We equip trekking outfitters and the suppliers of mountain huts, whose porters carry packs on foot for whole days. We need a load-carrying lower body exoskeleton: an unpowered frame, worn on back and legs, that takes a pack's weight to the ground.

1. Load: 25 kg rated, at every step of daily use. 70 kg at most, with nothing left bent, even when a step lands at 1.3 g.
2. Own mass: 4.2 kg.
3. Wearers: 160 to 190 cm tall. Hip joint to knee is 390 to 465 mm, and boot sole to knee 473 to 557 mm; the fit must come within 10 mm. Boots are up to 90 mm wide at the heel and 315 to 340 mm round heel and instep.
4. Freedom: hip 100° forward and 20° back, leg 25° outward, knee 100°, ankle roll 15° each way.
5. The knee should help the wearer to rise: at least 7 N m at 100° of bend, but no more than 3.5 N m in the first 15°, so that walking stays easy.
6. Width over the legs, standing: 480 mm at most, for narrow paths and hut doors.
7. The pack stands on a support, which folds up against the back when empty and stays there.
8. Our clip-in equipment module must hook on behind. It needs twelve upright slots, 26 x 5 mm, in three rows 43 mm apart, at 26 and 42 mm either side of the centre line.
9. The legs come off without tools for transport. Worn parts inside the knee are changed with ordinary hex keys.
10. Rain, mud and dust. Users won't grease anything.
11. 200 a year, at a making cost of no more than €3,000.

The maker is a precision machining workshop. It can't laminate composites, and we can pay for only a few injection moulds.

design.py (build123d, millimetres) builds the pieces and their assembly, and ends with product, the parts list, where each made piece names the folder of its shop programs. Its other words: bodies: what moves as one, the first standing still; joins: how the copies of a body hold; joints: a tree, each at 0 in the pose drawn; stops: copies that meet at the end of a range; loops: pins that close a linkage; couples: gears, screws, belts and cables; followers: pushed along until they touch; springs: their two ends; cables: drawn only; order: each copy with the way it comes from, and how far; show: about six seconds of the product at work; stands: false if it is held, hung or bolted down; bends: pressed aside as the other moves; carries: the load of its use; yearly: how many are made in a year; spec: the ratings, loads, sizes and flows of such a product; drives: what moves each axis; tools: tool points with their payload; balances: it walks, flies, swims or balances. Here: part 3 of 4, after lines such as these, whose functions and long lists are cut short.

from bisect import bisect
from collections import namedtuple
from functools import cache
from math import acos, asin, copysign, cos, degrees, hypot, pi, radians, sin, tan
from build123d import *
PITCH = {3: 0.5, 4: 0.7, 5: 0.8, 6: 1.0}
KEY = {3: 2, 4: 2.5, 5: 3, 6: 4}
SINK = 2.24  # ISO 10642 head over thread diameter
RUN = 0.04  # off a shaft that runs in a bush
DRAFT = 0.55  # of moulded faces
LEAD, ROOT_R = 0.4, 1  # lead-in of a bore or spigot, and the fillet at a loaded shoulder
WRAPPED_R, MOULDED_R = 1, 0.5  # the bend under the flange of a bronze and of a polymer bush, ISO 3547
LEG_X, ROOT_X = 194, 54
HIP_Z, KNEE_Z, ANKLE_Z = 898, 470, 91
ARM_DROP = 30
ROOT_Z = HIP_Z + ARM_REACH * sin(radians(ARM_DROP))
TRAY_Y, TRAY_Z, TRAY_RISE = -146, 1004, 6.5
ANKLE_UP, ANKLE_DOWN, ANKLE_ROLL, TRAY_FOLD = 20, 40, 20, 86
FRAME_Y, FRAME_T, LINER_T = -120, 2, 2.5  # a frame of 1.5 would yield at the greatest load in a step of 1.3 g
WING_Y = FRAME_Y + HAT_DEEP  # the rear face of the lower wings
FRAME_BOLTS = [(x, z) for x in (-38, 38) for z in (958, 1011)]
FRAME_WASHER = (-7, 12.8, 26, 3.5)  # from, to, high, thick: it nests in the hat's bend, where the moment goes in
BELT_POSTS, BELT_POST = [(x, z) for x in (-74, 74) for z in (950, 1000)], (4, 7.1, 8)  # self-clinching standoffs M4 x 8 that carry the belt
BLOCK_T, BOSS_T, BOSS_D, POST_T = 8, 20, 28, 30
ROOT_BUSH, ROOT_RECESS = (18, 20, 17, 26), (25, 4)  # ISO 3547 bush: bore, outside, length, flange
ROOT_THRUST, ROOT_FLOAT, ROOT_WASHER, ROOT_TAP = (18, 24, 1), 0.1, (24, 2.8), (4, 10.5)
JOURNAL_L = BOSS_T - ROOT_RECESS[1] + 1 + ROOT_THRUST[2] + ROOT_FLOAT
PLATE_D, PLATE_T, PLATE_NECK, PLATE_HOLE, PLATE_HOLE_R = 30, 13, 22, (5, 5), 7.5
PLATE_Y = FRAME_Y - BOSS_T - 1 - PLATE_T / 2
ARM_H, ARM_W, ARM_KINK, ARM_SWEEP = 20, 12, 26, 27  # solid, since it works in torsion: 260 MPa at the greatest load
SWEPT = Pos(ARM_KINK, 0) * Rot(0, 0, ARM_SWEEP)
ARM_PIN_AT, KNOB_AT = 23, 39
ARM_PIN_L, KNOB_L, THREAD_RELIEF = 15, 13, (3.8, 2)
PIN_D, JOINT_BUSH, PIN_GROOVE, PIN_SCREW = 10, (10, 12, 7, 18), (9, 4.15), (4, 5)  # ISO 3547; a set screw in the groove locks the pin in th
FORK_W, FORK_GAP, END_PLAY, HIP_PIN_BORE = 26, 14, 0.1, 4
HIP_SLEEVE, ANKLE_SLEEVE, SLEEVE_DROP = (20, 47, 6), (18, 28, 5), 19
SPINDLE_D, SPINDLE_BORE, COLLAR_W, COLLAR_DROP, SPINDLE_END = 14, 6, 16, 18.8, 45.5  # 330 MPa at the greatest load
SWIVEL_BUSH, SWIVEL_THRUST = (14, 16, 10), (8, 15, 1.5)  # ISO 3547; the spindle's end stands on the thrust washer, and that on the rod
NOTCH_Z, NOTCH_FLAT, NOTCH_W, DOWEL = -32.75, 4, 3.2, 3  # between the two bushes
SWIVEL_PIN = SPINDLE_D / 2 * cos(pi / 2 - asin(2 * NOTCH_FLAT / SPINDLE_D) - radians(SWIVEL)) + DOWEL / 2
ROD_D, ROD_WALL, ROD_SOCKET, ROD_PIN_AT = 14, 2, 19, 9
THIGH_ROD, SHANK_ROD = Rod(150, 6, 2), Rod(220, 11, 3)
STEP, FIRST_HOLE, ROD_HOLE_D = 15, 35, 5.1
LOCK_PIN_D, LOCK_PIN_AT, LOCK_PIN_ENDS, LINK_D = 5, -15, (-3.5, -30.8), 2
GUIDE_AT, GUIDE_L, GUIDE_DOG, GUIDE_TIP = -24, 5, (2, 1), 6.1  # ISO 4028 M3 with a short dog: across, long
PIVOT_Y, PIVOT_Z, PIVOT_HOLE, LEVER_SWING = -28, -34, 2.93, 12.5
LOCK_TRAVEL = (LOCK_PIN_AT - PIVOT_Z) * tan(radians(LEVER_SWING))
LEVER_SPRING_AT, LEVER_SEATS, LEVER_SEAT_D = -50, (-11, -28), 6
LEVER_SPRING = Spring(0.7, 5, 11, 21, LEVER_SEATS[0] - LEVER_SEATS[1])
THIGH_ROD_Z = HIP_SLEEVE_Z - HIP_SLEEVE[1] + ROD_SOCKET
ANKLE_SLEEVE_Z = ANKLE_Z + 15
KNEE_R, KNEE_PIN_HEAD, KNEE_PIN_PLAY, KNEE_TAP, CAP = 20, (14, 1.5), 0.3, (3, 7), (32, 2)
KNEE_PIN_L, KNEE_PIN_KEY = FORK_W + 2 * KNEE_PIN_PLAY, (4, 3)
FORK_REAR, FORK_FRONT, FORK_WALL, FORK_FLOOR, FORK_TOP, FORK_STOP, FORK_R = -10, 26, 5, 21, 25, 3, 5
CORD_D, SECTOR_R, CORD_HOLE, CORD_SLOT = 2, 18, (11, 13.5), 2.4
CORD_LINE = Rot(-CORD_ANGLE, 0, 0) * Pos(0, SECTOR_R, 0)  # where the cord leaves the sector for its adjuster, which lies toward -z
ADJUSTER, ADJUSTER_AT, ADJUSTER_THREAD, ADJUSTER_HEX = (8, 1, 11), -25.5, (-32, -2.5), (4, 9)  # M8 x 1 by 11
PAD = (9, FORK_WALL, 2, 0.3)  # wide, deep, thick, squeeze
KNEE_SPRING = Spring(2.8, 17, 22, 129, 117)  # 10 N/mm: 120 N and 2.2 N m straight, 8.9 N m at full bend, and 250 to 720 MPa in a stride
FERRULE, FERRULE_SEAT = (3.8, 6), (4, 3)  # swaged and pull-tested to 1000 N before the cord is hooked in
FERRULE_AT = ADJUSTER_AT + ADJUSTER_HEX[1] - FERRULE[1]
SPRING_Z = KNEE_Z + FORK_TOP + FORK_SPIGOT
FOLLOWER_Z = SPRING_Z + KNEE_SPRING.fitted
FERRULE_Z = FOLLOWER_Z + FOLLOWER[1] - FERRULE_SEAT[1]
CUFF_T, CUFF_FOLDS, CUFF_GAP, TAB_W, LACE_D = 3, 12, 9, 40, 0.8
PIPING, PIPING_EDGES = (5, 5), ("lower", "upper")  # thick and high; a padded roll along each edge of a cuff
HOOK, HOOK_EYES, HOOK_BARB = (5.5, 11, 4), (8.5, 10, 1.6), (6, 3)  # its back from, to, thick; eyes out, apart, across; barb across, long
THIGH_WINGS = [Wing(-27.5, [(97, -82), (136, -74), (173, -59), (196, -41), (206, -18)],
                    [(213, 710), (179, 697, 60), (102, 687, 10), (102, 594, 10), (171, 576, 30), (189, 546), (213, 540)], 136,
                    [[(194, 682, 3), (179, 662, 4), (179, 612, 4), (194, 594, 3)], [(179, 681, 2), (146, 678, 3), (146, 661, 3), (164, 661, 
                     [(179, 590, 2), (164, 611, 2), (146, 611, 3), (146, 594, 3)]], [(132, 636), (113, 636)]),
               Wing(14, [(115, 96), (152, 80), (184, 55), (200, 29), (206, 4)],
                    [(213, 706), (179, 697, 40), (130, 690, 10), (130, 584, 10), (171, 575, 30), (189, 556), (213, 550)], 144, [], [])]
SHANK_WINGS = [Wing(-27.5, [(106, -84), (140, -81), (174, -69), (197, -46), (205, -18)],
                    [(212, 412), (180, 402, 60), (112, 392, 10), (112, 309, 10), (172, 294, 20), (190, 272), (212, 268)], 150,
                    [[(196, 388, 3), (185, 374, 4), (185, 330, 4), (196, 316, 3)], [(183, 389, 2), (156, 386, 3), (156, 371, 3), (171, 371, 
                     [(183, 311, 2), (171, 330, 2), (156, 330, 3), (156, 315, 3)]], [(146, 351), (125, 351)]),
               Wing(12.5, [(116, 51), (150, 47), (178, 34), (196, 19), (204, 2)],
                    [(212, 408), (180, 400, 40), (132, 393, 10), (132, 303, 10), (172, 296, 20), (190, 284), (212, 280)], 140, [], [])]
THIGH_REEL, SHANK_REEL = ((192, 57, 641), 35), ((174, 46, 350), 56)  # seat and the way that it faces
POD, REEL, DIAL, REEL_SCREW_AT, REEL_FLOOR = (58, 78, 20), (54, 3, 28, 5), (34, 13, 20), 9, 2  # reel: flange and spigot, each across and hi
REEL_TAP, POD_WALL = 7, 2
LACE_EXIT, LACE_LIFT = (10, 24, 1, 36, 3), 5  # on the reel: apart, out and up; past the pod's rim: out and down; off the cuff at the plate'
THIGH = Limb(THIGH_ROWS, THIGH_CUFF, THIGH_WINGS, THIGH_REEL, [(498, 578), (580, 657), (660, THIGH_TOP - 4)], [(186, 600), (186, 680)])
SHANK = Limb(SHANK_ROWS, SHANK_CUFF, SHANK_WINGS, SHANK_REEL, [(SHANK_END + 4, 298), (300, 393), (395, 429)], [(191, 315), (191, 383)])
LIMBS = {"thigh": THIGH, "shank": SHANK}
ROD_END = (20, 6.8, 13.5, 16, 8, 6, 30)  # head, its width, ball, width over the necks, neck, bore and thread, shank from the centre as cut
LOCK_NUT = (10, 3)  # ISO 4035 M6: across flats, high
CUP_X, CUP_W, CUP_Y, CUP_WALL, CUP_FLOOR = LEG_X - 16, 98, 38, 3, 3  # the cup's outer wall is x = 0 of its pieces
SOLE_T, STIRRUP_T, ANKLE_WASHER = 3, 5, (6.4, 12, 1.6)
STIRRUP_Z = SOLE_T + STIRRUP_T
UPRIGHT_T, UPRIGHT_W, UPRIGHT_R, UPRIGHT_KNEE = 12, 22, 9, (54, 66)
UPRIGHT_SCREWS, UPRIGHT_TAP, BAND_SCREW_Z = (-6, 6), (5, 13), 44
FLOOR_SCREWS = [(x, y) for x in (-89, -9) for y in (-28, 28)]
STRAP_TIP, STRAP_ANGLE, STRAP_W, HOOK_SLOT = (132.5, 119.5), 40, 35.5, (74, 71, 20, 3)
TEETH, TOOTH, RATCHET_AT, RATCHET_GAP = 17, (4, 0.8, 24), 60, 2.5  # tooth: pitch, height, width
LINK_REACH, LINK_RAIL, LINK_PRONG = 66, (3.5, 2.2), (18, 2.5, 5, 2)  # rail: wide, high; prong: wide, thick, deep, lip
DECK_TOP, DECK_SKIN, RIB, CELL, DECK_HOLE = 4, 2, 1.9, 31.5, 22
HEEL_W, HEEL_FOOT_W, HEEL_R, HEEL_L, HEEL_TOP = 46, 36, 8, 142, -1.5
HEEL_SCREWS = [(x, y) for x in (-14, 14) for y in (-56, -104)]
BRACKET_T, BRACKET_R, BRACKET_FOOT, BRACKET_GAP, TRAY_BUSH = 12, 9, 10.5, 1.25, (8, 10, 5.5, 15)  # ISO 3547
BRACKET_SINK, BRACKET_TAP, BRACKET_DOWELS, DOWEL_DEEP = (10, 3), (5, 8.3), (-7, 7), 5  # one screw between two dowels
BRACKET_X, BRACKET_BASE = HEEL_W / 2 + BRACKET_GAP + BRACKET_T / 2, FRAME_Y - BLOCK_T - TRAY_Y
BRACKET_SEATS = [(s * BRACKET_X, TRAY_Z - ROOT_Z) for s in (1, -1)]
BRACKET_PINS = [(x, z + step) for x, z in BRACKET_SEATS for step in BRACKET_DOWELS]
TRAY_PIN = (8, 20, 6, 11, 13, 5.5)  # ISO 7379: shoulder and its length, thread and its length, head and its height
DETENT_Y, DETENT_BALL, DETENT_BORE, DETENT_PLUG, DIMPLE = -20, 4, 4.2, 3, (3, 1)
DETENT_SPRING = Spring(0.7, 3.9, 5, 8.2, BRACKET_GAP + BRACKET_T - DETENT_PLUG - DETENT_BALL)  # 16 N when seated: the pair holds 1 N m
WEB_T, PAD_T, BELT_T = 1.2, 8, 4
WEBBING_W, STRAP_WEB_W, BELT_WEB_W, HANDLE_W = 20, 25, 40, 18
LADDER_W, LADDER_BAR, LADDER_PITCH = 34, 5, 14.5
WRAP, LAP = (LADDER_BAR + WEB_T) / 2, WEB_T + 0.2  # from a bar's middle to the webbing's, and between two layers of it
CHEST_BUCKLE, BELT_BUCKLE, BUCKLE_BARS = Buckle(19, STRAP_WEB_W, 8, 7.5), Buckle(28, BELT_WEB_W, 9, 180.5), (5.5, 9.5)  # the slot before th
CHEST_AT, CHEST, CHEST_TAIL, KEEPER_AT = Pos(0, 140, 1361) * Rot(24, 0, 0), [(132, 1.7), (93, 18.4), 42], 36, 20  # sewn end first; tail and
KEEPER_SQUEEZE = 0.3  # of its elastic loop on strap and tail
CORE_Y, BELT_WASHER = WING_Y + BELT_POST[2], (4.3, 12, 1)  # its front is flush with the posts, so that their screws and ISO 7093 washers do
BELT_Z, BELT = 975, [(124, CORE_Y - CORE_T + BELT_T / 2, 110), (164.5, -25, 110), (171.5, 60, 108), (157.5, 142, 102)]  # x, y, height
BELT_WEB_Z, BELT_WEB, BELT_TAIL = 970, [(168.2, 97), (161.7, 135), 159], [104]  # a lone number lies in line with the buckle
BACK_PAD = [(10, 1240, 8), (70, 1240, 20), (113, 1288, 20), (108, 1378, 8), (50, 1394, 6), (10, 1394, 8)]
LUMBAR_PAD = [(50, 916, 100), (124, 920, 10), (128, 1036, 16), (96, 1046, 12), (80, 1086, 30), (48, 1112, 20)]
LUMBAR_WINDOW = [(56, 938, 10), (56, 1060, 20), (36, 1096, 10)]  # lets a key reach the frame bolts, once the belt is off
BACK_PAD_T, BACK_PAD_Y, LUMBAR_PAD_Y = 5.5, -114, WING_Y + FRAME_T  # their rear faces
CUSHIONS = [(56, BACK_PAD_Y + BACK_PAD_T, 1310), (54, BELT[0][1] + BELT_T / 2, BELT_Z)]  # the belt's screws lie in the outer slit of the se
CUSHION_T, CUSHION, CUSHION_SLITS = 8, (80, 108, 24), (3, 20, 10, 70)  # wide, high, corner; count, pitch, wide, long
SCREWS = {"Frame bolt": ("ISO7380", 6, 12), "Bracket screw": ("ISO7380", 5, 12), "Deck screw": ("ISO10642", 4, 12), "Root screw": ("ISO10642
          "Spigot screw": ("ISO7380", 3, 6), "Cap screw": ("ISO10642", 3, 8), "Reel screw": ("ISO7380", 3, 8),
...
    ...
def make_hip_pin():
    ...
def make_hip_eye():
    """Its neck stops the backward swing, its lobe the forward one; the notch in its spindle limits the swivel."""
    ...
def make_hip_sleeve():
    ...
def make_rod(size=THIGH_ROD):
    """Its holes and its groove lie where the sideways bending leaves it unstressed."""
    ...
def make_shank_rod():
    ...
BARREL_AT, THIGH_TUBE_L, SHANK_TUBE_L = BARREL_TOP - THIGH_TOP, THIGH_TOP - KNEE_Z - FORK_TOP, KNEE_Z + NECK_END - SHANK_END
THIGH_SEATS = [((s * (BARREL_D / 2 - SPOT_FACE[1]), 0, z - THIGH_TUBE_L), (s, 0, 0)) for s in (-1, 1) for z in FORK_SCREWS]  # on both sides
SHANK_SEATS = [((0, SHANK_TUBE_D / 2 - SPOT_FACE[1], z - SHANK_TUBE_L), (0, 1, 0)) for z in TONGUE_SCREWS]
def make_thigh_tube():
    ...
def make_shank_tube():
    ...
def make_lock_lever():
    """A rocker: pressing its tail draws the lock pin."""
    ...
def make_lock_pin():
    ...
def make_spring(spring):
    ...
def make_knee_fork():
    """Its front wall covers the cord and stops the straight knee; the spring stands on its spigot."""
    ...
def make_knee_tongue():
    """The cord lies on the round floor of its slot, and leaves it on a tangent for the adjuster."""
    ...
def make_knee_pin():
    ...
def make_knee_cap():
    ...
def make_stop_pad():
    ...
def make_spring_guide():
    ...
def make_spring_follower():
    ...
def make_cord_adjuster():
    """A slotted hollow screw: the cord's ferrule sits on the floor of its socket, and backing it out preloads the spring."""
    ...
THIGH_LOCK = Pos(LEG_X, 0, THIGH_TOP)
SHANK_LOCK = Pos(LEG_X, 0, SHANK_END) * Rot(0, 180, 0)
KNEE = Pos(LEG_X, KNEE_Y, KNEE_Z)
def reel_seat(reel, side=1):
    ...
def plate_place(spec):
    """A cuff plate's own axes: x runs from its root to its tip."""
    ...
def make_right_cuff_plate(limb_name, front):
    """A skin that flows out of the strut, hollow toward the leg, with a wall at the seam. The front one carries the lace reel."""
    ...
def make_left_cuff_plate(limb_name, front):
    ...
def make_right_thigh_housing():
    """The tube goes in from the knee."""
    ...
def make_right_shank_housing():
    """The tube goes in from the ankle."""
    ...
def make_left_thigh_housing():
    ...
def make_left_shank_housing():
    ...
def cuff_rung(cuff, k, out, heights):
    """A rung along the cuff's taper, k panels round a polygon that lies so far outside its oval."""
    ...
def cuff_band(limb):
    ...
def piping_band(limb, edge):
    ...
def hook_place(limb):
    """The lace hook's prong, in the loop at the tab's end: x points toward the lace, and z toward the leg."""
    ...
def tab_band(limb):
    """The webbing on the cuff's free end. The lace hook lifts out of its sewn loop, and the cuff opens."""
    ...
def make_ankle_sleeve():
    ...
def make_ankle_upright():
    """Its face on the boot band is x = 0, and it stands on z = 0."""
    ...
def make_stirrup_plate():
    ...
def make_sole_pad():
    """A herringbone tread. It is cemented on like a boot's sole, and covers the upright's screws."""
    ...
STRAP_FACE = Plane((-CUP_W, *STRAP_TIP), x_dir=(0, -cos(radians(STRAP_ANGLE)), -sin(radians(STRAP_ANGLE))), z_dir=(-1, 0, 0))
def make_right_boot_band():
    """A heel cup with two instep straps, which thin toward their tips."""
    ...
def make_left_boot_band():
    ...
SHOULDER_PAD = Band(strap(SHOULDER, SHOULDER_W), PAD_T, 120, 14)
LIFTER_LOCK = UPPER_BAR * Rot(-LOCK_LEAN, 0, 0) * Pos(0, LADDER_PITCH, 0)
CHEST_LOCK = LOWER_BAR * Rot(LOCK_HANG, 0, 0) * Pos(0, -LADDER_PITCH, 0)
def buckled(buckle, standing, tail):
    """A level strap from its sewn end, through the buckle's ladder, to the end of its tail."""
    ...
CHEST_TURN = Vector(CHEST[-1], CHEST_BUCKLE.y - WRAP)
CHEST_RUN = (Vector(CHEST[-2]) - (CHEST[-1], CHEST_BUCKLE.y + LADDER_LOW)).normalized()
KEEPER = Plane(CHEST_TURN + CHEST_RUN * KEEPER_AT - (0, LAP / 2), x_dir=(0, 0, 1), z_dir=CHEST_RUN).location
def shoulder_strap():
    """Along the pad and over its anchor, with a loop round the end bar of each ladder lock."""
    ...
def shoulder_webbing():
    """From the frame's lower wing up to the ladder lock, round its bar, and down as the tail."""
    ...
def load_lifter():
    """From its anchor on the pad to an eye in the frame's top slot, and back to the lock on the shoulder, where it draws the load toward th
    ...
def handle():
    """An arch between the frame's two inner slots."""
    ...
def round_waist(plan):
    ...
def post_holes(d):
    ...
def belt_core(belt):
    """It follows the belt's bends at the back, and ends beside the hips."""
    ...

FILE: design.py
WAIST_BELT = Band(round_waist(BELT), BELT_T, 150, 16, holes=post_holes(BELT_WASHER[1] + 1))
BANDS = {"shoulder pad": SHOULDER_PAD, "shoulder facing": facing(SHOULDER_PAD, 1),
         "shoulder strap": shoulder_strap(), "shoulder webbing": shoulder_webbing(), "load lifter": load_lifter(),
         **{f"{name} {piece}": band for name, limb in LIMBS.items()
            for piece, band in (("cuff", cuff_band(limb)), ("facing", facing(cuff_band(limb), -1)), ("tab", tab_band(limb)))},
         **{f"{name} {edge} piping": piping_band(limb, k) for name, limb in LIMBS.items() for k, edge in enumerate(PIPING_EDGES)},
         "waist belt": WAIST_BELT, "belt facing": facing(WAIST_BELT, -1)._replace(holes=post_holes(BELT_POST[1] + 0.2)), "belt core": belt_core(WAIST_BELT),
         "belt webbing": buckled(BELT_BUCKLE, BELT_WEB, BELT_TAIL),
         "chest strap": buckled(CHEST_BUCKLE, CHEST, [CHEST_TURN.X, tuple(CHEST_TURN + CHEST_RUN * CHEST_TAIL)[:2]]), "handle": handle()}


def left_of(band):
    return band._replace(rungs=[tuple(Vector(-p.X, p.Y, p.Z) for p in rung[::-1]) for rung in band.rungs])


def make_back_pad():
    return flat(outline(BACK_PAD), BACK_PAD_T)


def make_lumbar_pad():
    with BuildPart() as pad:
        with BuildSketch():
            add(outline(both(LUMBAR_PAD)))
            add(outline(both(LUMBAR_WINDOW)), mode=Mode.SUBTRACT)
            with Locations(*BELT_POSTS):
                Circle(BELT_POST[1] / 2 + 0.5, mode=Mode.SUBTRACT)
        extrude(amount=BACK_PAD_T)
    return pad.part


def make_cushion():
    count, pitch, wide, long = CUSHION_SLITS
    with BuildPart() as cushion:
        with BuildSketch():
            RectangleRounded(*CUSHION)
            with GridLocations(pitch, 0, count, 1):
                SlotOverall(long, wide, rotation=90, mode=Mode.SUBTRACT)
        extrude(amount=CUSHION_T)
    return cushion.part


# ---- Bought parts


def make_screw(standard, size, length):
    if standard == "ISO4762":
        top, head = size, [(1.5 * size + 1, 0), (1.5 * size + 1, 0.9 * size), (1.3 * size + 1, size)]
    elif standard == "ISO7380":
        top, across = 0.55 * size, min(1.9 * size, 10.5)
        head = [(across, 0), (across, 0.08 * size), (0.9 * across, 0.22 * size), (0.45 * across, top)]
    else:
        top, head = 0, [(SINK * size, 0)]
    neck = -(SINK - 1) * size / 2 if standard == "ISO10642" else 0
    with BuildPart() as screw:
        revolve(section([(0, -length), (0.8 * size, -length), (size, 0.1 * size - length), (size, neck), *head, (0, top)]), Axis.Z)
        add(key_socket(top, KEY[size] * (1.25 if standard == "ISO4762" else 1), 0.4 * size), mode=Mode.SUBTRACT)
    return screw.part


def key_socket(top, key, depth):
    with BuildPart() as socket:
        with BuildSketch(Plane.XY.offset(top)):
            RegularPolygon(key / 2, 6, major_radius=False)
        extrude(amount=-depth)
    return socket.part


def make_set_screw(size, length, point, point_length):
    with BuildPart() as screw:
        revolve(section([(0, -length), (point, -length), (point, point_length - length), (size, point_length + 0.5 - length), (size, 0), (0, 0)]), Axis.Z)
        add(key_socket(0, size / 2, size / 3), mode=Mode.SUBTRACT)
    return screw.part


def make_shoulder_screw():
    shoulder, length, thread, thread_length, head, high = TRAY_PIN
    with BuildPart() as screw:
        revolve(section([(0, -length - thread_length), (thread, -length - thread_length), (thread, -length), (shoulder - RUN, -length), (shoulder - RUN, 0),
                         (head, 0), (head, high), (0, high)]), Axis.Z)
        add(key_socket(high, 4, 3.3), mode=Mode.SUBTRACT)
    return screw.part


def make_nut(size, key, high):
    with BuildPart() as nut:
        revolve(section([(size, 0), (key, 0), (1.2 * key, 0.6), (1.2 * key, high - 0.6), (key, high), (size, high)]), Axis.Z)
        add(key_socket(high, key, high), mode=Mode.INTERSECT)
    return nut.part


def make_dowel(d, length):
    return turned([(0, 0), (0.8 * d, 0), (d, 0.1 * d), (d, length - 0.1 * d), (0.8 * d, length), (0, length)])


def make_flanged_bush(bore, outside, length, flange, bend):
    """Its flange lies from z = 0 to 1; the bend into it leaves room for a shaft's fillet."""
    return turned([(bore, 1 - length), (outside, 1 - length), (outside, 0, bend), (flange, 0), (flange, 1), (bore, 1, bend + 1)])


def make_ball(d):
    with BuildPart() as ball:
        Sphere(d / 2)
    return ball.part


def make_rod_end():
    head, width, ball, _, _, thread, shank = ROD_END
    with BuildPart() as end:
        Cylinder(head / 2, width, rotation=(0, 90, 0))
        Cylinder(thread / 2, shank, align=(Align.CENTER, Align.CENTER, Align.MIN))
        Sphere(ball / 2 + RUN, mode=Mode.SUBTRACT)
    return end.part


def make_rod_end_ball():
    _, _, ball, width, neck, bore, _ = ROD_END
    with BuildPart() as inner:
        Sphere(ball / 2)
        Cylinder(neck / 2, width)
        Cylinder(bore / 2, width, mode=Mode.SUBTRACT)
    return inner.part


def make_reel():
    flange, high, spigot, deep = REEL
    with BuildPart() as reel:
        revolve(section([(0, -deep), (spigot, -deep), (spigot, 0), (flange, 0), (flange, 1), (flange - 8, high), (DIAL[2], high), (DIAL[2], high + 8), (0, high + 8)]), Axis.Z)
        for x in (-REEL_SCREW_AT, REEL_SCREW_AT):
            drill((x, 0, -deep), (0, 0, 1), (3, REEL_TAP))
    return reel.part


def make_dial():
    across, high, post = DIAL
    with BuildPart() as dial:
        revolve(section([(post + 0.1, 0), (across, 0), (across, high - 2), (across - 4, high - 0.5), (0, high), (0, 8), (post + 0.1, 8)]), Axis.Z)
        with PolarLocations(across / 2 + 0.6, 18):
            Cylinder(1.2, 2 * high, mode=Mode.SUBTRACT)
    return dial.part


def make_ladder_lock():
    rail = (LADDER_W - STRAP_WEB_W) / 2 - 1
    with BuildPart() as lock:
        with BuildSketch(Plane.YZ):
            SlotCenterToCenter(2 * LADDER_PITCH, LADDER_BAR + 1)
        extrude(amount=LADDER_W / 2, both=True)
        Box(LADDER_W - 2 * rail, 2 * LADDER_W, LADDER_W, mode=Mode.SUBTRACT)
        with GridLocations(0, LADDER_PITCH, 1, 3):
            Cylinder(LADDER_BAR / 2, LADDER_W - rail, rotation=(0, 90, 0))
    return lock.part


def make_buckle_half(buckle, waist):
    """Half of a side-release buckle, shut, lying along x, with the two bars of its ladder; the socket half has a waist for the fingers."""
    body, last, high = buckle.bar - BUCKLE_BARS[0], buckle.bar + BUCKLE_BARS[1], buckle.webbing + 8
    with BuildPart() as half:
        with BuildSketch(Plane.XZ):
            add(outline([(0, -high / 2), (last + 3, -high / 2, 2), (last + 3, high / 2, 2), (0, high / 2)]))
            add(oblong(body, 2 * last, -buckle.webbing / 2 - 1, buckle.webbing / 2 + 1), mode=Mode.SUBTRACT)
            if waist:
                with Locations((body / 2, high / 2 + 6), (body / 2, -high / 2 - 6)):
                    Circle(8, mode=Mode.SUBTRACT)
        extrude(amount=buckle.thick / 2, both=True)
        with Locations((buckle.bar, 0, 0), (last, 0, 0)):
            Cylinder(LADDER_BAR / 2, high - 3)
    return half.part


def make_keeper():
    """An elastic loop that holds a strap's tail on the strap."""
    with BuildPart() as keeper:
        with BuildSketch():
            RectangleRounded(STRAP_WEB_W + 3, LAP + WEB_T + 2, 1.2)
            Rectangle(STRAP_WEB_W, LAP + WEB_T - KEEPER_SQUEEZE, mode=Mode.SUBTRACT)
        extrude(amount=5, both=True)
    return keeper.part


def make_lace_hook():
    """Its prong lies along y and ends below in a barb; the lace runs through the eyes of its back."""
    start, end, thick = HOOK
    half = TAB_W / 2 + 1.5
    with BuildPart() as hook:
        with BuildSketch():
            add(outline([(start, -half, 2), (end, -half, 2), (end, half + thick, 4), (-1, half + thick, 1), (-1, half), (start, half)]))
            with Locations(*[(HOOK_EYES[0], s * HOOK_EYES[1]) for s in (-1, 1)]):
                Circle(HOOK_EYES[2] / 2, mode=Mode.SUBTRACT)
        extrude(amount=thick / 2, both=True)
        with Locations((0, thick / 2, 0)):
            Cylinder(LADDER_BAR / 2, 2 * half + thick, rotation=(90, 0, 0))
        add(Solid.make_cone(HOOK_BARB[0] / 2, LADDER_BAR / 2 - 0.5, HOOK_BARB[1], Plane.XZ.offset(half)))
    return hook.part

def make_ratchet():
    """Rides on the toothed strap. Two rails beside the teeth carry the prong that hooks into the slot of the other strap."""
    half, (rail, high), (wide, thick, deep, lip) = STRAP_W / 2 + 2.2, LINK_RAIL, LINK_PRONG
    inner, end = TOOTH[2] / 2 + 0.5, -LINK_REACH - thick
    with BuildPart() as buckle:
        extrude(oblong(-13, 13, -half, half, 2, Plane.XY.offset(-RATCHET_GAP - 1.5)), RATCHET_GAP + 4.5, dir=(0, 0, 1))
        for x in (-10, 10):
            extrude(oblong(x - 3, x + 3, -half + 2, half - 2, 2, Plane.XY.offset(3)), 2, dir=(0, 0, 1))
        extrude(oblong(-14, 14, 1.5 - half, half - 1.5, 0, Plane.XY.offset(-RATCHET_GAP)), RATCHET_GAP + TOOTH[1], dir=(0, 0, 1), mode=Mode.SUBTRACT)
        with BuildSketch(Plane.XY.offset(TOOTH[1])):
            add(oblong(end, 0, -inner - rail, inner + rail, 3))
            add(oblong(end + 2 * rail, -13, -inner, inner, 1.5), mode=Mode.SUBTRACT)
        extrude(amount=high)
        prong = [(end, TOOTH[1]), (end, -deep, 1.5), (lip - LINK_REACH, -deep), (lip - LINK_REACH, lip - deep), (-LINK_REACH, lip - deep), (-LINK_REACH, TOOTH[1])]
        extrude(outline(prong, Plane.XZ), wide / 2, both=True)
    return buckle.part


# ---- Places. Of each pair the first copy is the right one; of the four locks and cuffs, thigh comes before shank

SIDES = (1, -1)


def across(s, x, y, z, way=1):
    """At a point of side s, with z pointing outward (way 1) or inward (-1)."""
    return Pos(s * x, y, z) * Rot(0, 90 * s * way, 0)


def rearward(x, y, z, way=1):
    return Pos(x, y, z) * Rot(90 * way, 0, 0)


def on_side(s, place):
    """The place of a piece that is the same on both sides of its own y-z plane."""
    flip = lambda v: Vector(s * v.X, v.Y, v.Z)
    return Plane(flip(place.position), x_dir=flip(place.x_axis.direction) * s, z_dir=flip(place.z_axis.direction)).location


def on_back(s, y, thickness):
    """A flat pad on edge with its rear face at y, turned over for the left side."""
    return Pos(0, y + thickness / 2, 0) * Rot(0, 0, 90 - 90 * s) * Rot(90, 0, 0) * Pos(0, 0, -thickness / 2)


BLOCK = Pos(0, FRAME_Y, ROOT_Z)
TRAY = Pos(0, TRAY_Y, TRAY_Z) * Rot(-TRAY_RISE, 0, 0)
ARMS = [Pos(s * ROOT_X, PLATE_Y, ROOT_Z) * Rot(0, 90 - s * (90 - ARM_DROP), 0) for s in SIDES]
JOURNAL_ENDS = [arm * rearward(0, PLATE_T / 2 + JOURNAL_L, 0, -1) for arm in ARMS]
HIPS = [Pos(s * LEG_X, 0, HIP_Z) for s in SIDES]
LOCKS = [on_side(s, lock) for s in SIDES for lock in (THIGH_LOCK, SHANK_LOCK)]
RODS = [lock * Pos(0, 0, FIRST_HOLE + rod.step * STEP + LOCK_PIN_AT) for lock, rod in zip(LOCKS, (THIGH_ROD, SHANK_ROD) * 2)]
KNEES = [on_side(s, KNEE) for s in SIDES]
SPIGOT_SCREWS = [on_side(s, lock * Plane(at, z_dir=out).location) for s in SIDES for lock, seats in ((THIGH_LOCK, THIGH_SEATS[:2]), (SHANK_LOCK, SHANK_SEATS)) for at, out in seats]
REELS = [reel_seat(reel, s) for s in SIDES for reel in (THIGH_REEL, SHANK_REEL)]
HOOKS = [on_side(s, hook_place(limb)) * Rot(0, 90 - 90 * s, 0) for s in SIDES for limb in (THIGH, SHANK)]
STIRRUPS = [Pos(s * CUP_X, 0, 0) * Rot(0, 0, 90 - 90 * s) for s in SIDES]
RATCHETS = [on_side(s, Pos(CUP_X, 0, STIRRUP_Z) * STRAP_FACE.location * Pos(RATCHET_AT, 0, 0)) * Rot(0, 0, 90 - 90 * s) for s in SIDES]
BRACKET_IN, BRACKET_OUT = BRACKET_X - BRACKET_T / 2, BRACKET_X + BRACKET_T / 2
PIN_SCREW_AT = PIN_GROOVE[0] / 2 + PIN_SCREW[1]

if __name__ == "__main__":
    root_bush, tray_bush, joint_bush = [make_flanged_bush(*b, r) for b, r in ((ROOT_BUSH, WRAPPED_R), (TRAY_BUSH, MOULDED_R), (JOINT_BUSH, WRAPPED_R))]
    swivel_bush, swivel_thrust, root_thrust, ankle_washer = [turned(tube(*t)) for t in (SWIVEL_BUSH, SWIVEL_THRUST, ROOT_THRUST, ANKLE_WASHER)]
    belt_post, belt_washer = [turned(tube(*t)) for t in (BELT_POST, BELT_WASHER)]
    screw = {name: make_screw(*size) for name, size in SCREWS.items()}
    dowel = {name: make_dowel(*size) for name, size in DOWELS.items()}
    band = {name: make_band(b) for name, b in BANDS.items()}
    left = lambda name: make_band(left_of(BANDS[name]))
    bracket, plate, root_washer, arm_pin, knob, hip_pin = make_tray_bracket(), make_pivot_plate(), make_root_washer(), make_arm_pin(), make_arm_knob(), make_hip_pin()
    eye, hip_sleeve, rod, shank_rod, lever, lock_pin = make_hip_eye(), make_hip_sleeve(), make_rod(), make_shank_rod(), make_lock_lever(), make_lock_pin()
    thigh_tube, shank_tube, frame_washer = make_thigh_tube(), make_shank_tube(), make_frame_washer()
    fork, tongue, knee_pin, cap, stop_pad = make_knee_fork(), make_knee_tongue(), make_knee_pin(), make_knee_cap(), make_stop_pad()
    guide, follower, adjuster, ferrule = make_spring_guide(), make_spring_follower(), make_cord_adjuster(), turned(tube(CORD_D, *FERRULE))
    knee_spring, lever_spring, detent_spring = [make_spring(s) for s in (KNEE_SPRING, LEVER_SPRING, DETENT_SPRING)]
    ankle_sleeve, post, stirrup, sole = make_ankle_sleeve(), make_ankle_upright(), make_stirrup_plate(), make_sole_pad()
    back_pad, cushion, ladder, ratchet = make_back_pad(), make_cushion(), make_ladder_lock(), make_ratchet()
    tray_pin, ball, rod_end, rod_end_ball, hook, keeper = make_shoulder_screw(), make_ball(DETENT_BALL), make_rod_end(), make_rod_end_ball(), make_lace_hook(), make_keeper()
    plug, guide_screw, pin_screw = make_set_screw(5, DETENT_PLUG, 3.8, 0.1), make_set_screw(3, GUIDE_L, *GUIDE_DOG), make_set_screw(*PIN_SCREW, 3, 0.05)
    reel, dial, lock_nut = make_reel(), make_dial(), make_nut(ROD_END[5], *LOCK_NUT)
    assembly = Compound(children=[
        Pos() * make_back_frame(),  # Back frame-1
        Pos() * make_frame_liner(),  # Frame liner-1
        *[rearward(x, WING_Y, z, -1) * belt_post for x, z in BELT_POSTS],  # Belt post
        Pos() * make_spine_bezel(),  # Spine bezel-1
        Pos() * make_spine_trim(),  # Spine trim-1
        BLOCK * make_lumbar_block(),  # Lumbar block-1
        *[Pos(x, FRAME_Y + FRAME_T, z) * Rot(0, 180 * (x < 0), 0) * frame_washer for x, z in FRAME_BOLTS],  # Frame washer
        *[rearward(x, FRAME_Y + FRAME_T + FRAME_WASHER[3], z, -1) * screw["Frame bolt"] for x, z in FRAME_BOLTS],  # Frame bolt
        *[Pos(s * BRACKET_X, TRAY_Y, TRAY_Z) * Rot(0, 90 - 90 * s, 0) * bracket for s in SIDES],  # Tray bracket
        *[BLOCK * rearward(x, -BRACKET_SINK[1], z, -1) * screw["Bracket screw"] for x, z in BRACKET_SEATS],  # Bracket screw
        *[BLOCK * rearward(x, DOWELS["Bracket dowel"][1] / 2 - BLOCK_T, z) * dowel["Bracket dowel"] for x, z in BRACKET_PINS],  # Bracket dowel
        *[across(s, x, TRAY_Y, TRAY_Z, way) * tray_bush for s in SIDES for x, way in ((BRACKET_OUT, 1), (BRACKET_IN, -1))],  # Tray bush
        TRAY * make_tray_heel(),  # Tray heel-1
        TRAY * make_tray_deck(),  # Tray deck-1
        *[TRAY * Pos(x, y, DECK_TOP) * screw["Deck screw"] for x, y in HEEL_SCREWS],  # Deck screw
        *[across(s, BRACKET_OUT + BRACKET_GAP, TRAY_Y, TRAY_Z) * tray_pin for s in SIDES],  # Tray pin
        *[Pos(s * (HEEL_W + DETENT_BALL) / 2, TRAY_Y + DETENT_Y, TRAY_Z) * ball for s in SIDES],  # Detent ball
        *[across(s, HEEL_W / 2 + DETENT_BALL, TRAY_Y + DETENT_Y, TRAY_Z) * detent_spring for s in SIDES],  # Detent spring
        *[across(s, BRACKET_OUT, TRAY_Y + DETENT_Y, TRAY_Z) * plug for s in SIDES],  # Detent plug
        *[BLOCK * rearward(s * ROOT_X, -BOSS_T, 0) * root_bush for s in SIDES],  # Root bush
        *[BLOCK * rearward(s * ROOT_X, -ROOT_RECESS[1], 0, -1) * root_thrust for s in SIDES],  # Root thrust washer
        *[place * root_washer for place in JOURNAL_ENDS],  # Root washer
        *[place * Pos(0, 0, ROOT_WASHER[1]) * screw["Root screw"] for place in JOURNAL_ENDS],  # Root screw
        *[arm * plate for arm in ARMS],  # Pivot plate
        ARMS[0] * make_right_hip_arm(),  # Right hip arm-1
        ARMS[1] * make_left_hip_arm(),  # Left hip arm-1
        *[arm * SWEPT * Pos(ARM_PIN_AT, 0, -s * SOCKET_H / 2) * Rot(90 - 90 * s, 0, 0) * arm_pin for s, arm in zip(SIDES, ARMS)],  # Arm pin
        *[arm * SWEPT * rearward(KNOB_AT, -SOCKET_W / 2, 0, -1) * knob for arm in ARMS],  # Arm knob
        *[hip * across(s * way, FORK_GAP / 2, 0, 0, -1) * joint_bush for s, hip in zip(SIDES, HIPS) for way in (1, -1)],  # Hip bush
        *[hip * across(s, 0, 0, 0) * hip_pin for s, hip in zip(SIDES, HIPS)],  # Hip pin
        *[hip * eye for hip in HIPS],  # Hip eye
        *[place * Pos(0, 0, PIN_SCREW_AT) * pin_screw for hip, knee in zip(HIPS, KNEES) for place in (hip, knee * rearward(0, 0, 0))],  # Pin screw
        *[hip * Pos(0, 0, -SLEEVE_DROP) * hip_sleeve for hip in HIPS],  # Hip sleeve
        *[hip * Pos(0, 0, -SLEEVE_DROP - ROOT_R - SWIVEL_BUSH[2]) * swivel_bush for hip in HIPS],  # Swivel bush
        *[hip * Pos(0, 0, -SPINDLE_END) * swivel_bush for hip in HIPS],  # Lower bush
        *[Pos(s * LEG_X, 0, THIGH_ROD_Z) * swivel_thrust for s in SIDES],  # Swivel thrust washer
        *[hip * across(1, -DOWELS["Swivel pin"][1] / 2, -SWIVEL_PIN, NOTCH_Z) * dowel["Swivel pin"] for hip in HIPS],  # Swivel pin
        *[place * rod for place in RODS[::2]],  # Rod
        *[place * shank_rod for place in RODS[1::2]],  # Shank rod
        *[place * rearward(0, DOWELS["Rod pin"][1] / 2, -ROD_PIN_AT) * dowel["Rod pin"] for place in RODS],  # Rod pin
        *[lock * thigh_tube for lock in LOCKS[::2]],  # Thigh tube
        *[lock * shank_tube for lock in LOCKS[1::2]],  # Shank tube
        *[lock * rearward(0, GUIDE_TIP + GUIDE_L, GUIDE_AT, -1) * guide_screw for lock in LOCKS],  # Guide screw
        *[lock * lever for lock in LOCKS],  # Lock lever
        *[lock * across(1, -DOWELS["Lever pin"][1] / 2, PIVOT_Y, PIVOT_Z) * dowel["Lever pin"] for lock in LOCKS],  # Lever pin
        *[lock * rearward(0, LOCK_PIN_ENDS[1], LOCK_PIN_AT, -1) * lock_pin for lock in LOCKS],  # Lock pin
        *[lock * across(1, -DOWELS["Link pin"][1] / 2, PIVOT_Y, LOCK_PIN_AT) * dowel["Link pin"] for lock in LOCKS],  # Link pin
        *[lock * rearward(0, LEVER_SEATS[0], LEVER_SPRING_AT) * lever_spring for lock in LOCKS],  # Lever spring
        Pos() * make_right_thigh_housing(),  # Right thigh housing-1
        Pos() * make_left_thigh_housing(),  # Left thigh housing-1
        Pos() * make_right_shank_housing(),  # Right shank housing-1
        Pos() * make_left_shank_housing(),  # Left shank housing-1
        plate_place(THIGH_WINGS[0]) * make_right_cuff_plate("thigh", False),  # Right thigh rear plate-1
        on_side(-1, plate_place(THIGH_WINGS[0])) * make_left_cuff_plate("thigh", False),  # Left thigh rear plate-1
        plate_place(THIGH_WINGS[1]) * make_right_cuff_plate("thigh", True),  # Right thigh front plate-1
        on_side(-1, plate_place(THIGH_WINGS[1])) * make_left_cuff_plate("thigh", True),  # Left thigh front plate-1
        plate_place(SHANK_WINGS[0]) * make_right_cuff_plate("shank", False),  # Right shank rear plate-1
        on_side(-1, plate_place(SHANK_WINGS[0])) * make_left_cuff_plate("shank", False),  # Left shank rear plate-1
        plate_place(SHANK_WINGS[1]) * make_right_cuff_plate("shank", True),  # Right shank front plate-1
        on_side(-1, plate_place(SHANK_WINGS[1])) * make_left_cuff_plate("shank", True),  # Left shank front plate-1
        *[knee * fork for knee in KNEES],  # Knee fork
        *[knee * tongue for knee in KNEES],  # Knee tongue
        *[place * screw["Spigot screw"] for place in SPIGOT_SCREWS],  # Spigot screw
        *[knee * across(s * way, FORK_GAP / 2, 0, 0, -1) * joint_bush for s, knee in zip(SIDES, KNEES) for way in (1, -1)],  # Knee bush
        *[knee * across(s, 0, 0, 0) * knee_pin for s, knee in zip(SIDES, KNEES)],  # Knee pin
        *[knee * across(s, KNEE_PIN_L / 2, 0, 0) * cap for s, knee in zip(SIDES, KNEES)],  # Knee cap
        *[knee * across(s, KNEE_PIN_L / 2 + CAP[1], 0, 0) * screw["Cap screw"] for s, knee in zip(SIDES, KNEES)],  # Cap screw
        *[knee * Pos(0, FORK_FRONT, FORK_STOP - PAD[3]) * stop_pad for knee in KNEES],  # Stop pad
        *[Pos(s * LEG_X, 0, SPRING_Z) * guide for s in SIDES],  # Spring guide
        *[Pos(s * LEG_X, 0, SPRING_Z) * knee_spring for s in SIDES],  # Knee spring
        *[Pos(s * LEG_X, 0, FOLLOWER_Z) * Rot(180, 0, 0) * follower for s in SIDES],  # Spring follower
        *[knee * CORD_LINE * Pos(0, 0, ADJUSTER_AT) * adjuster for knee in KNEES],  # Cord adjuster
        *[place * ferrule for s, knee in zip(SIDES, KNEES) for place in (Pos(s * LEG_X, 0, FERRULE_Z), knee * CORD_LINE * Pos(0, 0, FERRULE_AT))],  # Ferrule
        *[place * reel for place in REELS],  # Reel
        *[place * Pos(0, 0, REEL[1] + 0.1) * dial for place in REELS],  # Dial
        *[place * Pos(x, 0, -REEL[3] - REEL_FLOOR) * Rot(180, 0, 0) * screw["Reel screw"] for place in REELS for x in (-REEL_SCREW_AT, REEL_SCREW_AT)],  # Reel screw
        *[place * hook for place in HOOKS],  # Lace hook
        *[Pos(s * LEG_X, 0, ANKLE_SLEEVE_Z) * ankle_sleeve for s in SIDES],  # Ankle sleeve
        *[Pos(s * LEG_X, 0, ANKLE_Z) * rod_end for s in SIDES],  # Rod end
        *[across(s, LEG_X, 0, ANKLE_Z) * rod_end_ball for s in SIDES],  # Rod end ball
        *[Pos(s * LEG_X, 0, ANKLE_SLEEVE_Z - LOCK_NUT[1]) * Rot(0, 0, 90) * lock_nut for s in SIDES],  # Lock nut
        *[across(s, LEG_X + ROD_END[3] / 2, 0, ANKLE_Z) * ankle_washer for s in SIDES],  # Ankle washer
        *[across(s, LEG_X + ROD_END[3] / 2 + ANKLE_WASHER[2], 0, ANKLE_Z) * screw["Ankle bolt"] for s in SIDES],  # Ankle bolt
        *[place * Pos(0, 0, STIRRUP_Z) * post for place in STIRRUPS],  # Ankle upright
        *[place * Pos(0, 0, SOLE_T) * stirrup for place in STIRRUPS],  # Stirrup plate
        *[place * sole for place in STIRRUPS],  # Sole pad
        *[place * Pos(UPRIGHT_T / 2, y, SOLE_T) * Rot(180, 0, 0) * screw["Upright screw"] for place in STIRRUPS for y in UPRIGHT_SCREWS],  # Upright screw
        Pos(CUP_X, 0, STIRRUP_Z) * make_right_boot_band(),  # Right boot band-1
        Pos(-CUP_X, 0, STIRRUP_Z) * make_left_boot_band(),  # Left boot band-1
        *[place * Pos(x, y, STIRRUP_Z + CUP_FLOOR) * screw["Floor screw"] for place in STIRRUPS for x, y in FLOOR_SCREWS],  # Floor screw
        *[across(s, CUP_X - CUP_WALL + BAND_SCREW_Z * tan(radians(DRAFT)), 0, STIRRUP_Z + BAND_SCREW_Z, -1) * screw["Band screw"] for s in SIDES],  # Band screw
        *[place * ratchet for place in RATCHETS],  # Ratchet buckle
        Pos() * band["thigh cuff"],  # Right thigh cuff-1
        Pos() * left("thigh cuff"),  # Left thigh cuff-1
        Pos() * band["shank cuff"],  # Right shank cuff-1
        Pos() * left("shank cuff"),  # Left shank cuff-1
        Pos() * band["thigh facing"],  # Right thigh facing-1
        Pos() * left("thigh facing"),  # Left thigh facing-1
        Pos() * band["shank facing"],  # Right shank facing-1
        Pos() * left("shank facing"),  # Left shank facing-1
        Pos() * band["thigh lower piping"],  # Right thigh lower piping-1
        Pos() * left("thigh lower piping"),  # Left thigh lower piping-1
        Pos() * band["thigh upper piping"],  # Right thigh upper piping-1
        Pos() * left("thigh upper piping"),  # Left thigh upper piping-1
        Pos() * band["shank lower piping"],  # Right shank lower piping-1
        Pos() * left("shank lower piping"),  # Left shank lower piping-1
        Pos() * band["shank upper piping"],  # Right shank upper piping-1
        Pos() * left("shank upper piping"),  # Left shank upper piping-1
        Pos() * band["thigh tab"],  # Right thigh tab-1
        Pos() * left("thigh tab"),  # Left thigh tab-1
        Pos() * band["shank tab"],  # Right shank tab-1
        Pos() * left("shank tab"),  # Left shank tab-1
        Pos() * band["shoulder pad"],  # Right shoulder pad-1
        Pos() * left("shoulder pad"),  # Left shoulder pad-1
        Pos() * band["shoulder facing"],  # Right shoulder facing-1
        Pos() * left("shoulder facing"),  # Left shoulder facing-1
        Pos() * band["shoulder strap"],  # Right shoulder strap-1
        Pos() * left("shoulder strap"),  # Left shoulder strap-1
        Pos() * band["shoulder webbing"],  # Right shoulder webbing-1
        Pos() * left("shoulder webbing"),  # Left shoulder webbing-1
        Pos() * band["load lifter"],  # Right load lifter-1
        Pos() * left("load lifter"),  # Left load lifter-1
        *[on_side(s, place) * ladder for s in SIDES for place in (CHEST_LOCK, LIFTER_LOCK)],  # Ladder lock
        *[CHEST_AT * Rot(0, 90 - 90 * s, 0) * band["chest strap"] for s in SIDES],  # Chest strap
        *[CHEST_AT * Rot(0, 90 - 90 * s, 0) * KEEPER * keeper for s in SIDES],  # Strap keeper
        CHEST_AT * Pos(0, CHEST_BUCKLE.y, 0) * make_buckle_half(CHEST_BUCKLE, True),  # Chest socket-1
        CHEST_AT * Pos(0, CHEST_BUCKLE.y, 0) * Rot(0, 180, 0) * make_buckle_half(CHEST_BUCKLE, False),  # Chest plug-1
        Pos(0, 0, BELT_Z) * band["waist belt"],  # Waist belt-1
        Pos(0, 0, BELT_Z) * band["belt facing"],  # Belt facing-1
        Pos(0, 0, BELT_Z) * band["belt core"],  # Belt core-1
        *[rearward(x, CORE_Y, z, -1) * belt_washer for x, z in BELT_POSTS],  # Belt washer
        *[rearward(x, CORE_Y + BELT_WASHER[2], z, -1) * screw["Belt screw"] for x, z in BELT_POSTS],  # Belt screw
        *[Pos(0, 0, BELT_WEB_Z) * Rot(0, 90 - 90 * s, 0) * band["belt webbing"] for s in SIDES],  # Belt webbing
        Pos(0, BELT_BUCKLE.y, BELT_WEB_Z) * make_buckle_half(BELT_BUCKLE, True),  # Belt socket-1
        Pos(0, BELT_BUCKLE.y, BELT_WEB_Z) * Rot(0, 180, 0) * make_buckle_half(BELT_BUCKLE, False),  # Belt plug-1
        Pos() * band["handle"],  # Handle-1
        *[on_back(s, BACK_PAD_Y, BACK_PAD_T) * back_pad for s in SIDES],  # Back pad
        on_back(1, LUMBAR_PAD_Y, BACK_PAD_T) * make_lumbar_pad(),  # Lumbar pad-1
        *[on_back(s, y, CUSHION_T) * Pos(x, z) * cushion for s in SIDES for x, y, z in CUSHIONS],  # Cushion
    ])


# ---- The product


def nth(k, *names):
    """The copies of side or lock k; (name, n) where each has n of them."""
    pairs = [name if isinstance(name, tuple) else (name, 1) for name in names]
    return [f"{name}-{k * n + i + 1}" for name, n in pairs for i in range(n)]


def xyz(place, *point):
    return [round(v, 3) for v in (place * Pos(*point)).position]


def way(place, *vector):
    return [round(v, 5) for v in (place * Pos(*vector)).position - place.position]


def put(copies, side=None, travel=40):
    step = {"put": copies if isinstance(copies, list) else [copies]}
    return {**step, "from": side, "travel": travel} if side else step


def from_between(bushes, s, out):
    """The steps that bring a fork's outer and inner bush in between its cheeks, and press each outward."""
    return [{"put": [bush], "path": [[-s * side * (JOINT_BUSH[2] - 0.5), 0, 0], out]} for bush, side in zip(bushes, SIDES)]


def group(name, steps, side, travel):
    return [{"group": name, "steps": steps}, put("@" + name, side, travel)]


def laid(*copies):
    return [{"put": [copy], "in_place": "threaded"} for copy in copies]


def made(material, finish, *names, **words):
    return {name: {"folder": name.lower().replace(" ", "_"), "material": material, "finish": finish, **words} for name in names}


def handed(*names):
    return [f"{hand} {name}" for name in names for hand in HANDS]


def thread(male, d, start, end, pitch=None):
    return {"male": male, "d": d, "pitch": pitch or PITCH[d], "from": list(start), "to": list(end)}


def bush(name, grams):
    return {"bought": name, "material": "acetal (POM)", "finish": "dark grey plastic", "grams": grams}


def lined_bush(name, grams):
    return {"bought": f"PTFE-lined bronze {name}", "material": "phosphor bronze", "finish": "bronze", "grams": grams}


HANDS, ENDS = ("Right", "Left"), ("rear", "front")
AL_6061, AL_7075, CHROMOLY, STAINLESS = "aluminium 6061-T6", "aluminium 7075-T6", "alloy steel 42CrMo4", "stainless steel 303"
BLACK, GREY, SHELL, CLOTH, YELLOW = "#2b2b2d anodised", "#48494b anodised", "#3c3d3f", "#333436 plastic", "#d9d23c"
UP, DOWN, FRONT, REAR = [0, 0, 1], [0, 0, -1], [0, 1, 0], [0, -1, 0]
THREADS = {"Arm pin": [thread(True, 5, (0, 0, THREAD_RELIEF[1]), (0, 0, ARM_PIN_L))],
           "Arm knob": [thread(True, 5, (0, 0, THREAD_RELIEF[1]), (0, 0, KNOB_L))],
           "Cord adjuster": [thread(True, ADJUSTER[0], (0, 0, 0), (0, 0, ADJUSTER[2]), ADJUSTER[1])],
           "Pivot plate": [thread(False, 5, *[(*swept(KNOB_AT, s * ARM_W / 2), 0) for s in SIDES]), thread(False, 5, *[(*swept(ARM_PIN_AT, 0), s * ARM_H / 2) for s in SIDES])],
           "Knee tongue": [thread(False, ADJUSTER[0], *[xyz(CORD_LINE, 0, 0, z) for z in ADJUSTER_THREAD], ADJUSTER[1])]}
REEL_UNIT = {"bought": "lace reel with ratchet and dial, 54 mm", "material": "PA6-GF30", "finish": "black plastic"}
ROD_END_UNIT = {"bought": "rod end M6 male, 6 mm bore, high-misalignment ball", "material": "stainless steel 304", "finish": "blackened steel"}
BUCKLE = {"material": "acetal (POM)", "finish": "black plastic"}

pieces = {
    **made(AL_6061, GREY, "Back frame", "Frame liner"),  # the frame is pressed as T4 and then aged to T6
    **made("ABS", "#1c1c1e plastic", "Spine bezel"),
    **made("ABS", YELLOW + " plastic", "Spine trim"),
    **made(AL_6061, SHELL + " anodised", "Ankle sleeve", "Knee cap", "Root washer"),
    **made("acetal (POM)", YELLOW + " plastic", "Lock lever"),
    **made(AL_7075, BLACK, "Lumbar block", "Frame washer", "Tray bracket", "Tray heel", "Pivot plate", *handed("hip arm"), "Shank rod", "Arm pin", "Arm knob"),
    **made(AL_7075, SHELL + " anodised", "Hip sleeve", "Thigh tube", "Shank tube", "Knee fork", "Knee tongue", "Spring follower", "Ankle upright", "Stirrup plate"),
    **made(CHROMOLY, "#3a3a3c nickel", "Hip eye", "Hip pin", "Rod"),  # from bar and tube that are sold quenched and tempered
    **made(STAINLESS, "stainless steel", "Lock pin", "Knee pin", "Cord adjuster"),
    **made("spring steel", "zinc steel", "Knee spring"),  # shot-peened, since it works in every stride, and coated, since rain runs down the thigh tube
    **made("stainless steel 304", "stainless steel", "Lever spring", "Detent spring"),  # hard-drawn spring wire, EN 10270-3
    **made("acetal (POM)", "black plastic", "Spring guide"),
    **made("PA12", SHELL + " plastic", *handed("thigh housing", "shank housing", *[f"{limb} {end} plate" for limb in LIMBS for end in ENDS])),
    **made("TPU", SHELL + " plastic", *handed("boot band")),
    **made("PA6-GF30", "#252527 plastic", "Tray deck"),
    **made("rubber", "black rubber", "Stop pad", "Sole pad"),
    **made("foam", CLOTH, *handed("thigh cuff", "shank cuff", "shoulder pad"), "Back pad", "Lumbar pad"),
    **made("foam", "#2a2a2c plastic", *handed(*[f"{limb} {edge} piping" for limb in LIMBS for edge in PIPING_EDGES])),
    **made("foam", "#58595b plastic", "Waist belt"),
    **made("fabric", CLOTH, *handed("thigh facing", "shank facing", "shoulder facing")),
    **made("fabric", "#58595b plastic", "Belt facing"),
    **made("PP", "black plastic", "Belt core"),
    **made("foam", "#a9822f plastic", "Cushion"),
    **made("fabric", "#2a2a2c plastic", *handed("thigh tab", "shank tab", "shoulder strap", "shoulder webbing", "load lifter"), "Chest strap", "Belt webbing", "Handle"),
    **{name: {"bought": f"{standard} M{size}x{length}", "finish": "blackened steel"} for name, (standard, size, length) in SCREWS.items()},
    **{name: {"bought": f"ISO2338 {d}x{length}"} for name, (d, length) in DOWELS.items() if name != "Swivel pin"},
    "Swivel pin": {"bought": "hardened dowel pin ISO 8734, 3 x 16", "material": "bearing steel 100Cr6", "finish": "steel", "grams": 0.9},
    "Tray bush": bush("flanged polymer bush ISO 3547 8 x 10 x 5.5", 0.4),
    **{name: lined_bush("flanged bush ISO 3547 10 x 12 x 7", 3.1) for name in ("Hip bush", "Knee bush")},
    "Root bush": lined_bush("flanged bush ISO 3547 18 x 20 x 17", 9.5),
    **{name: lined_bush("bush ISO 3547 14 x 16 x 10", 3.7) for name in ("Swivel bush", "Lower bush")},
    "Root thrust washer": bush("polymer thrust washer 18 x 24 x 1", 0.3),
    "Swivel thrust washer": bush("polymer thrust washer 8 x 15 x 1.5", 0.3),
    "Pin screw": {"bought": "ISO4026 M{}x{}".format(*PIN_SCREW), "finish": "blackened steel"},
    "Tray pin": {"bought": "shoulder screw ISO 7379 8 x 20, M6", "material": CHROMOLY, "finish": "blackened steel", "grams": 15,
                 "threads": [thread(True, TRAY_PIN[2], (0, 0, -TRAY_PIN[1]), (0, 0, -TRAY_PIN[1] - TRAY_PIN[3]))]},
    "Detent ball": {"bought": f"BALL {DETENT_BALL}"},
    "Detent plug": {"bought": f"ISO4026 M5x{DETENT_PLUG}"},
    "Guide screw": {"bought": f"dog-point set screw ISO 4028 M3 x {GUIDE_L}", "material": CHROMOLY, "finish": "blackened steel", "grams": 0.2,
                    "threads": [thread(True, 3, (0, 0, 0), (0, 0, GUIDE_DOG[1] + 0.5 - GUIDE_L))]},
    "Ankle washer": {"bought": "ISO7089 M6"},
    "Belt post": {"bought": "STANDOFF M{0}x{2}".format(*BELT_POST), "finish": "blackened steel"},
    "Belt washer": {"bought": "large washer ISO 7093 M4", "material": "stainless steel 304", "finish": "stainless steel", "grams": 0.8},
    "Lock nut": {"bought": "ISO4035 M6", "finish": "blackened steel"},
    "Ferrule": {"bought": "swaged stop for 1.6 mm wire rope", "material": "stainless steel 304", "finish": "stainless steel", "grams": 0.2},

    "Reel": {**REEL_UNIT, "grams": 9, "threads": [thread(False, 3, (x, 0, -REEL[3]), (x, 0, REEL_TAP - REEL[3])) for x in (-REEL_SCREW_AT, REEL_SCREW_AT)]},
    "Dial": {**REEL_UNIT, "grams": 5},
    "Rod end": {**ROD_END_UNIT, "grams": 14, "threads": [thread(True, ROD_END[5], (0, 0, ROD_END[0] / 2 + 1), (0, 0, ROD_END[6]))]},
    "Rod end ball": {**ROD_END_UNIT, "grams": 8},
    "Ladder lock": {"bought": "ladder lock for 25 mm webbing", **BUCKLE, "grams": 4},
    **{f"Chest {half}": {"bought": "dual-adjust side-release clip buckle for 25 mm webbing", **BUCKLE, "grams": 4.5} for half in ("socket", "plug")},
    **{f"Belt {half}": {"bought": "dual-adjust side-release clip buckle for 40 mm webbing", **BUCKLE, "grams": 10} for half in ("socket", "plug")},
    "Strap keeper": {"bought": "elastic keeper for 25 mm webbing", "material": "rubber", "finish": "black rubber", "grams": 0.6},
    "Lace hook": {"bought": "lace hook for 40 mm webbing", **BUCKLE, "grams": 2.5},
    "Ratchet buckle": {"bought": "ratchet buckle with hook link and clip for a toothed strap", **BUCKLE, "grams": 10},
}
for name, threads in THREADS.items():
    pieces[name]["threads"] = threads

TRAY_AXIS = {"at": [0, TRAY_Y, TRAY_Z], "axis": [-1, 0, 0]}
bodies = {"frame": ["Back frame-1", "Lumbar block-1"], "tray": ["Tray heel-1", "Tray deck-1", *nth(0, ("Deck screw", 4), ("Tray pin", 2))]}
joints = [{"name": "tray", "type": "hinge", "on": "frame", "moves": "tray", **TRAY_AXIS, "range": [0, TRAY_FOLD]}]
stops = [{"joint": "tray", "at": 0, "between": ["Tray heel-1", "Lumbar block-1"]}, {"joint": "tray", "at": TRAY_FOLD, "between": ["Tray deck-1", "Spine trim-1"]}]
POSTS_ON_FRAME = nth(0, ("Belt post", len(BELT_POSTS)))
joins = [["Frame liner-1", "Back frame-1", "glue"], ["Spine bezel-1", "Back frame-1", "glue"], ["Spine trim-1", "Spine bezel-1", "glue"],
         *[[post, "Back frame-1", "press"] for post in POSTS_ON_FRAME]]
loops, couples, followers, springs, cables, bends = [], [], [], [], [], []


def joint(name, kind, on, moves, at, axis, span=None, ends=(), **words):
    joints.append({"name": name, "type": kind, "on": on, "moves": moves, "at": at, "axis": axis, **({"range": span} if span else {}), **words})
    stops.extend({"joint": name, "at": value, "between": pair} for value, pair in zip(span or (), ends))


def add_lock(n, limb, housing, tube, rod, rod_body):
    """The strut, length lock and cuff of thigh or shank n. Returns the steps that build them."""
    lock, pod, place = LOCKS[n], REELS[n], HOOKS[n]
    lever, pin, guide, spring, pivot, link, reel, dial, hook = nth(n, "Lock lever", "Lock pin", "Guide screw", "Lever spring", "Lever pin", "Link pin", "Reel", "Dial", "Lace hook")
    cuff, cloth, tab, rear, front, *pipings = [housing.replace("housing", name) for name in ("cuff", "facing", "tab", "rear plate", "front plate", "lower piping", "upper piping")]
    bodies[limb] += [housing, rear, front, tube, guide, pivot, spring, reel, cuff, cloth, *pipings, tab, hook, *nth(n, ("Reel screw", 2), ("Spigot screw", 2))]
    bodies.update({f"{limb} lever": [lever], f"{limb} lock pin": [pin, link], f"{limb} dial": [dial]})
    # The lace pulls the tab, the tab the facing, and that the two plates, in shear.
    joins.extend([[tube, housing, "glue"], [pivot, housing, "press"], [link, pin, "press"], *[[copy, cloth, "sew"] for copy in (tab, *pipings)], [hook, tab, "snap"],
                  [cuff, cloth, "glue"], *[[copy, plate, "glue"] for plate in (rear, front) for copy in (housing, cloth)]])
    _, holes, step = (THIGH_ROD, SHANK_ROD)[n % 2]
    links = (limb, rod_body) if n % 2 else (rod_body, limb)
    joint(f"{limb} length", "slide", *links, xyz(lock, 0, 0, 0), DOWN, [-step * STEP, (holes - 1 - step) * STEP], [[guide, rod]] * 2,
          after={f"{limb} lever": LEVER_SWING, f"{limb} lock pin": round(LOCK_TRAVEL, 2)}, holds_by=[pin, rod], lifted=True)
    joint(f"{limb} lever", "hinge", limb, f"{limb} lever", xyz(lock, 0, PIVOT_Y, PIVOT_Z), way(lock, 1, 0, 0), [0, LEVER_SWING], [[lever, housing]] * 2)
    joint(f"{limb} lock pin", "slide", limb, f"{limb} lock pin", xyz(lock, 0, PIVOT_Y, LOCK_PIN_AT), REAR, [0, round(LOCK_TRAVEL, 2)])
    joint(f"{limb} dial", "hinge", limb, f"{limb} dial", xyz(pod, 0, 0, 0), way(pod, 0, 0, 1), holds_by=[dial, reel])
    loops.append({"between": [f"{limb} lever", f"{limb} lock pin"], "type": "slot", "at": xyz(lock, 0, PIVOT_Y, LOCK_PIN_AT), "axis": way(lock, 1, 0, 0), "along": way(lock, 0, 0, 1)})
    springs.append({"copy": spring, "from": [limb, xyz(lock, 0, LEVER_SEATS[0], LEVER_SPRING_AT)], "to": [f"{limb} lever", xyz(lock, 0, LEVER_SEATS[1], LEVER_SPRING_AT)]})
    s = SIDES[n // 2]
    for level in SIDES:
        points = [Vector(xyz(pod, level * LACE_EXIT[0], -s * y, z)) for y, z in (LACE_EXIT[1:3], (LACE_EXIT[3], -LACE_EXIT[4]))]
        tip = cuff_rung((THIGH, SHANK)[n % 2].cuff, 0, LACE_LIFT, [pod.position.Z + level * HOOK_EYES[1]])[0]
        points += [Vector(s * tip.X, tip.Y, tip.Z), Vector(xyz(place, HOOK_EYES[0], level * HOOK_EYES[1], -s * HOOK[2] / 2))]
        runs = [b - a for a, b in zip(points[:1] + points, points[1:] + points[-1:])]
        cables.append({"d": LACE_D, "finish": "black plastic", "through": [[limb, xyz(Pos(p), 0, 0, 0), way(Pos(), *run.normalized())] for p, run in zip(points, runs)]})
    return {"strut": [put(housing), put(tube, DOWN, (THIGH_TUBE_L, SHANK_TUBE_L)[n % 2] + 5),
                      *group(f"{limb} reel plate", [put(front), put(reel, way(pod, 0, 0, 1), 20), put(dial, way(pod, 0, 0, 1), 20),
                                                    put(nth(n, ("Reel screw", 2)), way(pod, 0, 0, -1), 30)], FRONT, 10), put(rear, REAR, 10)],
            "lever": [put(guide, FRONT, 15), put(spring, REAR, 35),
                      *group(f"{limb} rocker", [put(lever), put(pin, FRONT, 15), put(link, way(lock, 1, 0, 0), 15)], REAR, 40), put(pivot, way(lock, 1, 0, 0), 25)],
            "cuff": [*laid(cloth, cuff, *pipings, tab), put(hook, way(place, 0, 1, 0), 50)]}
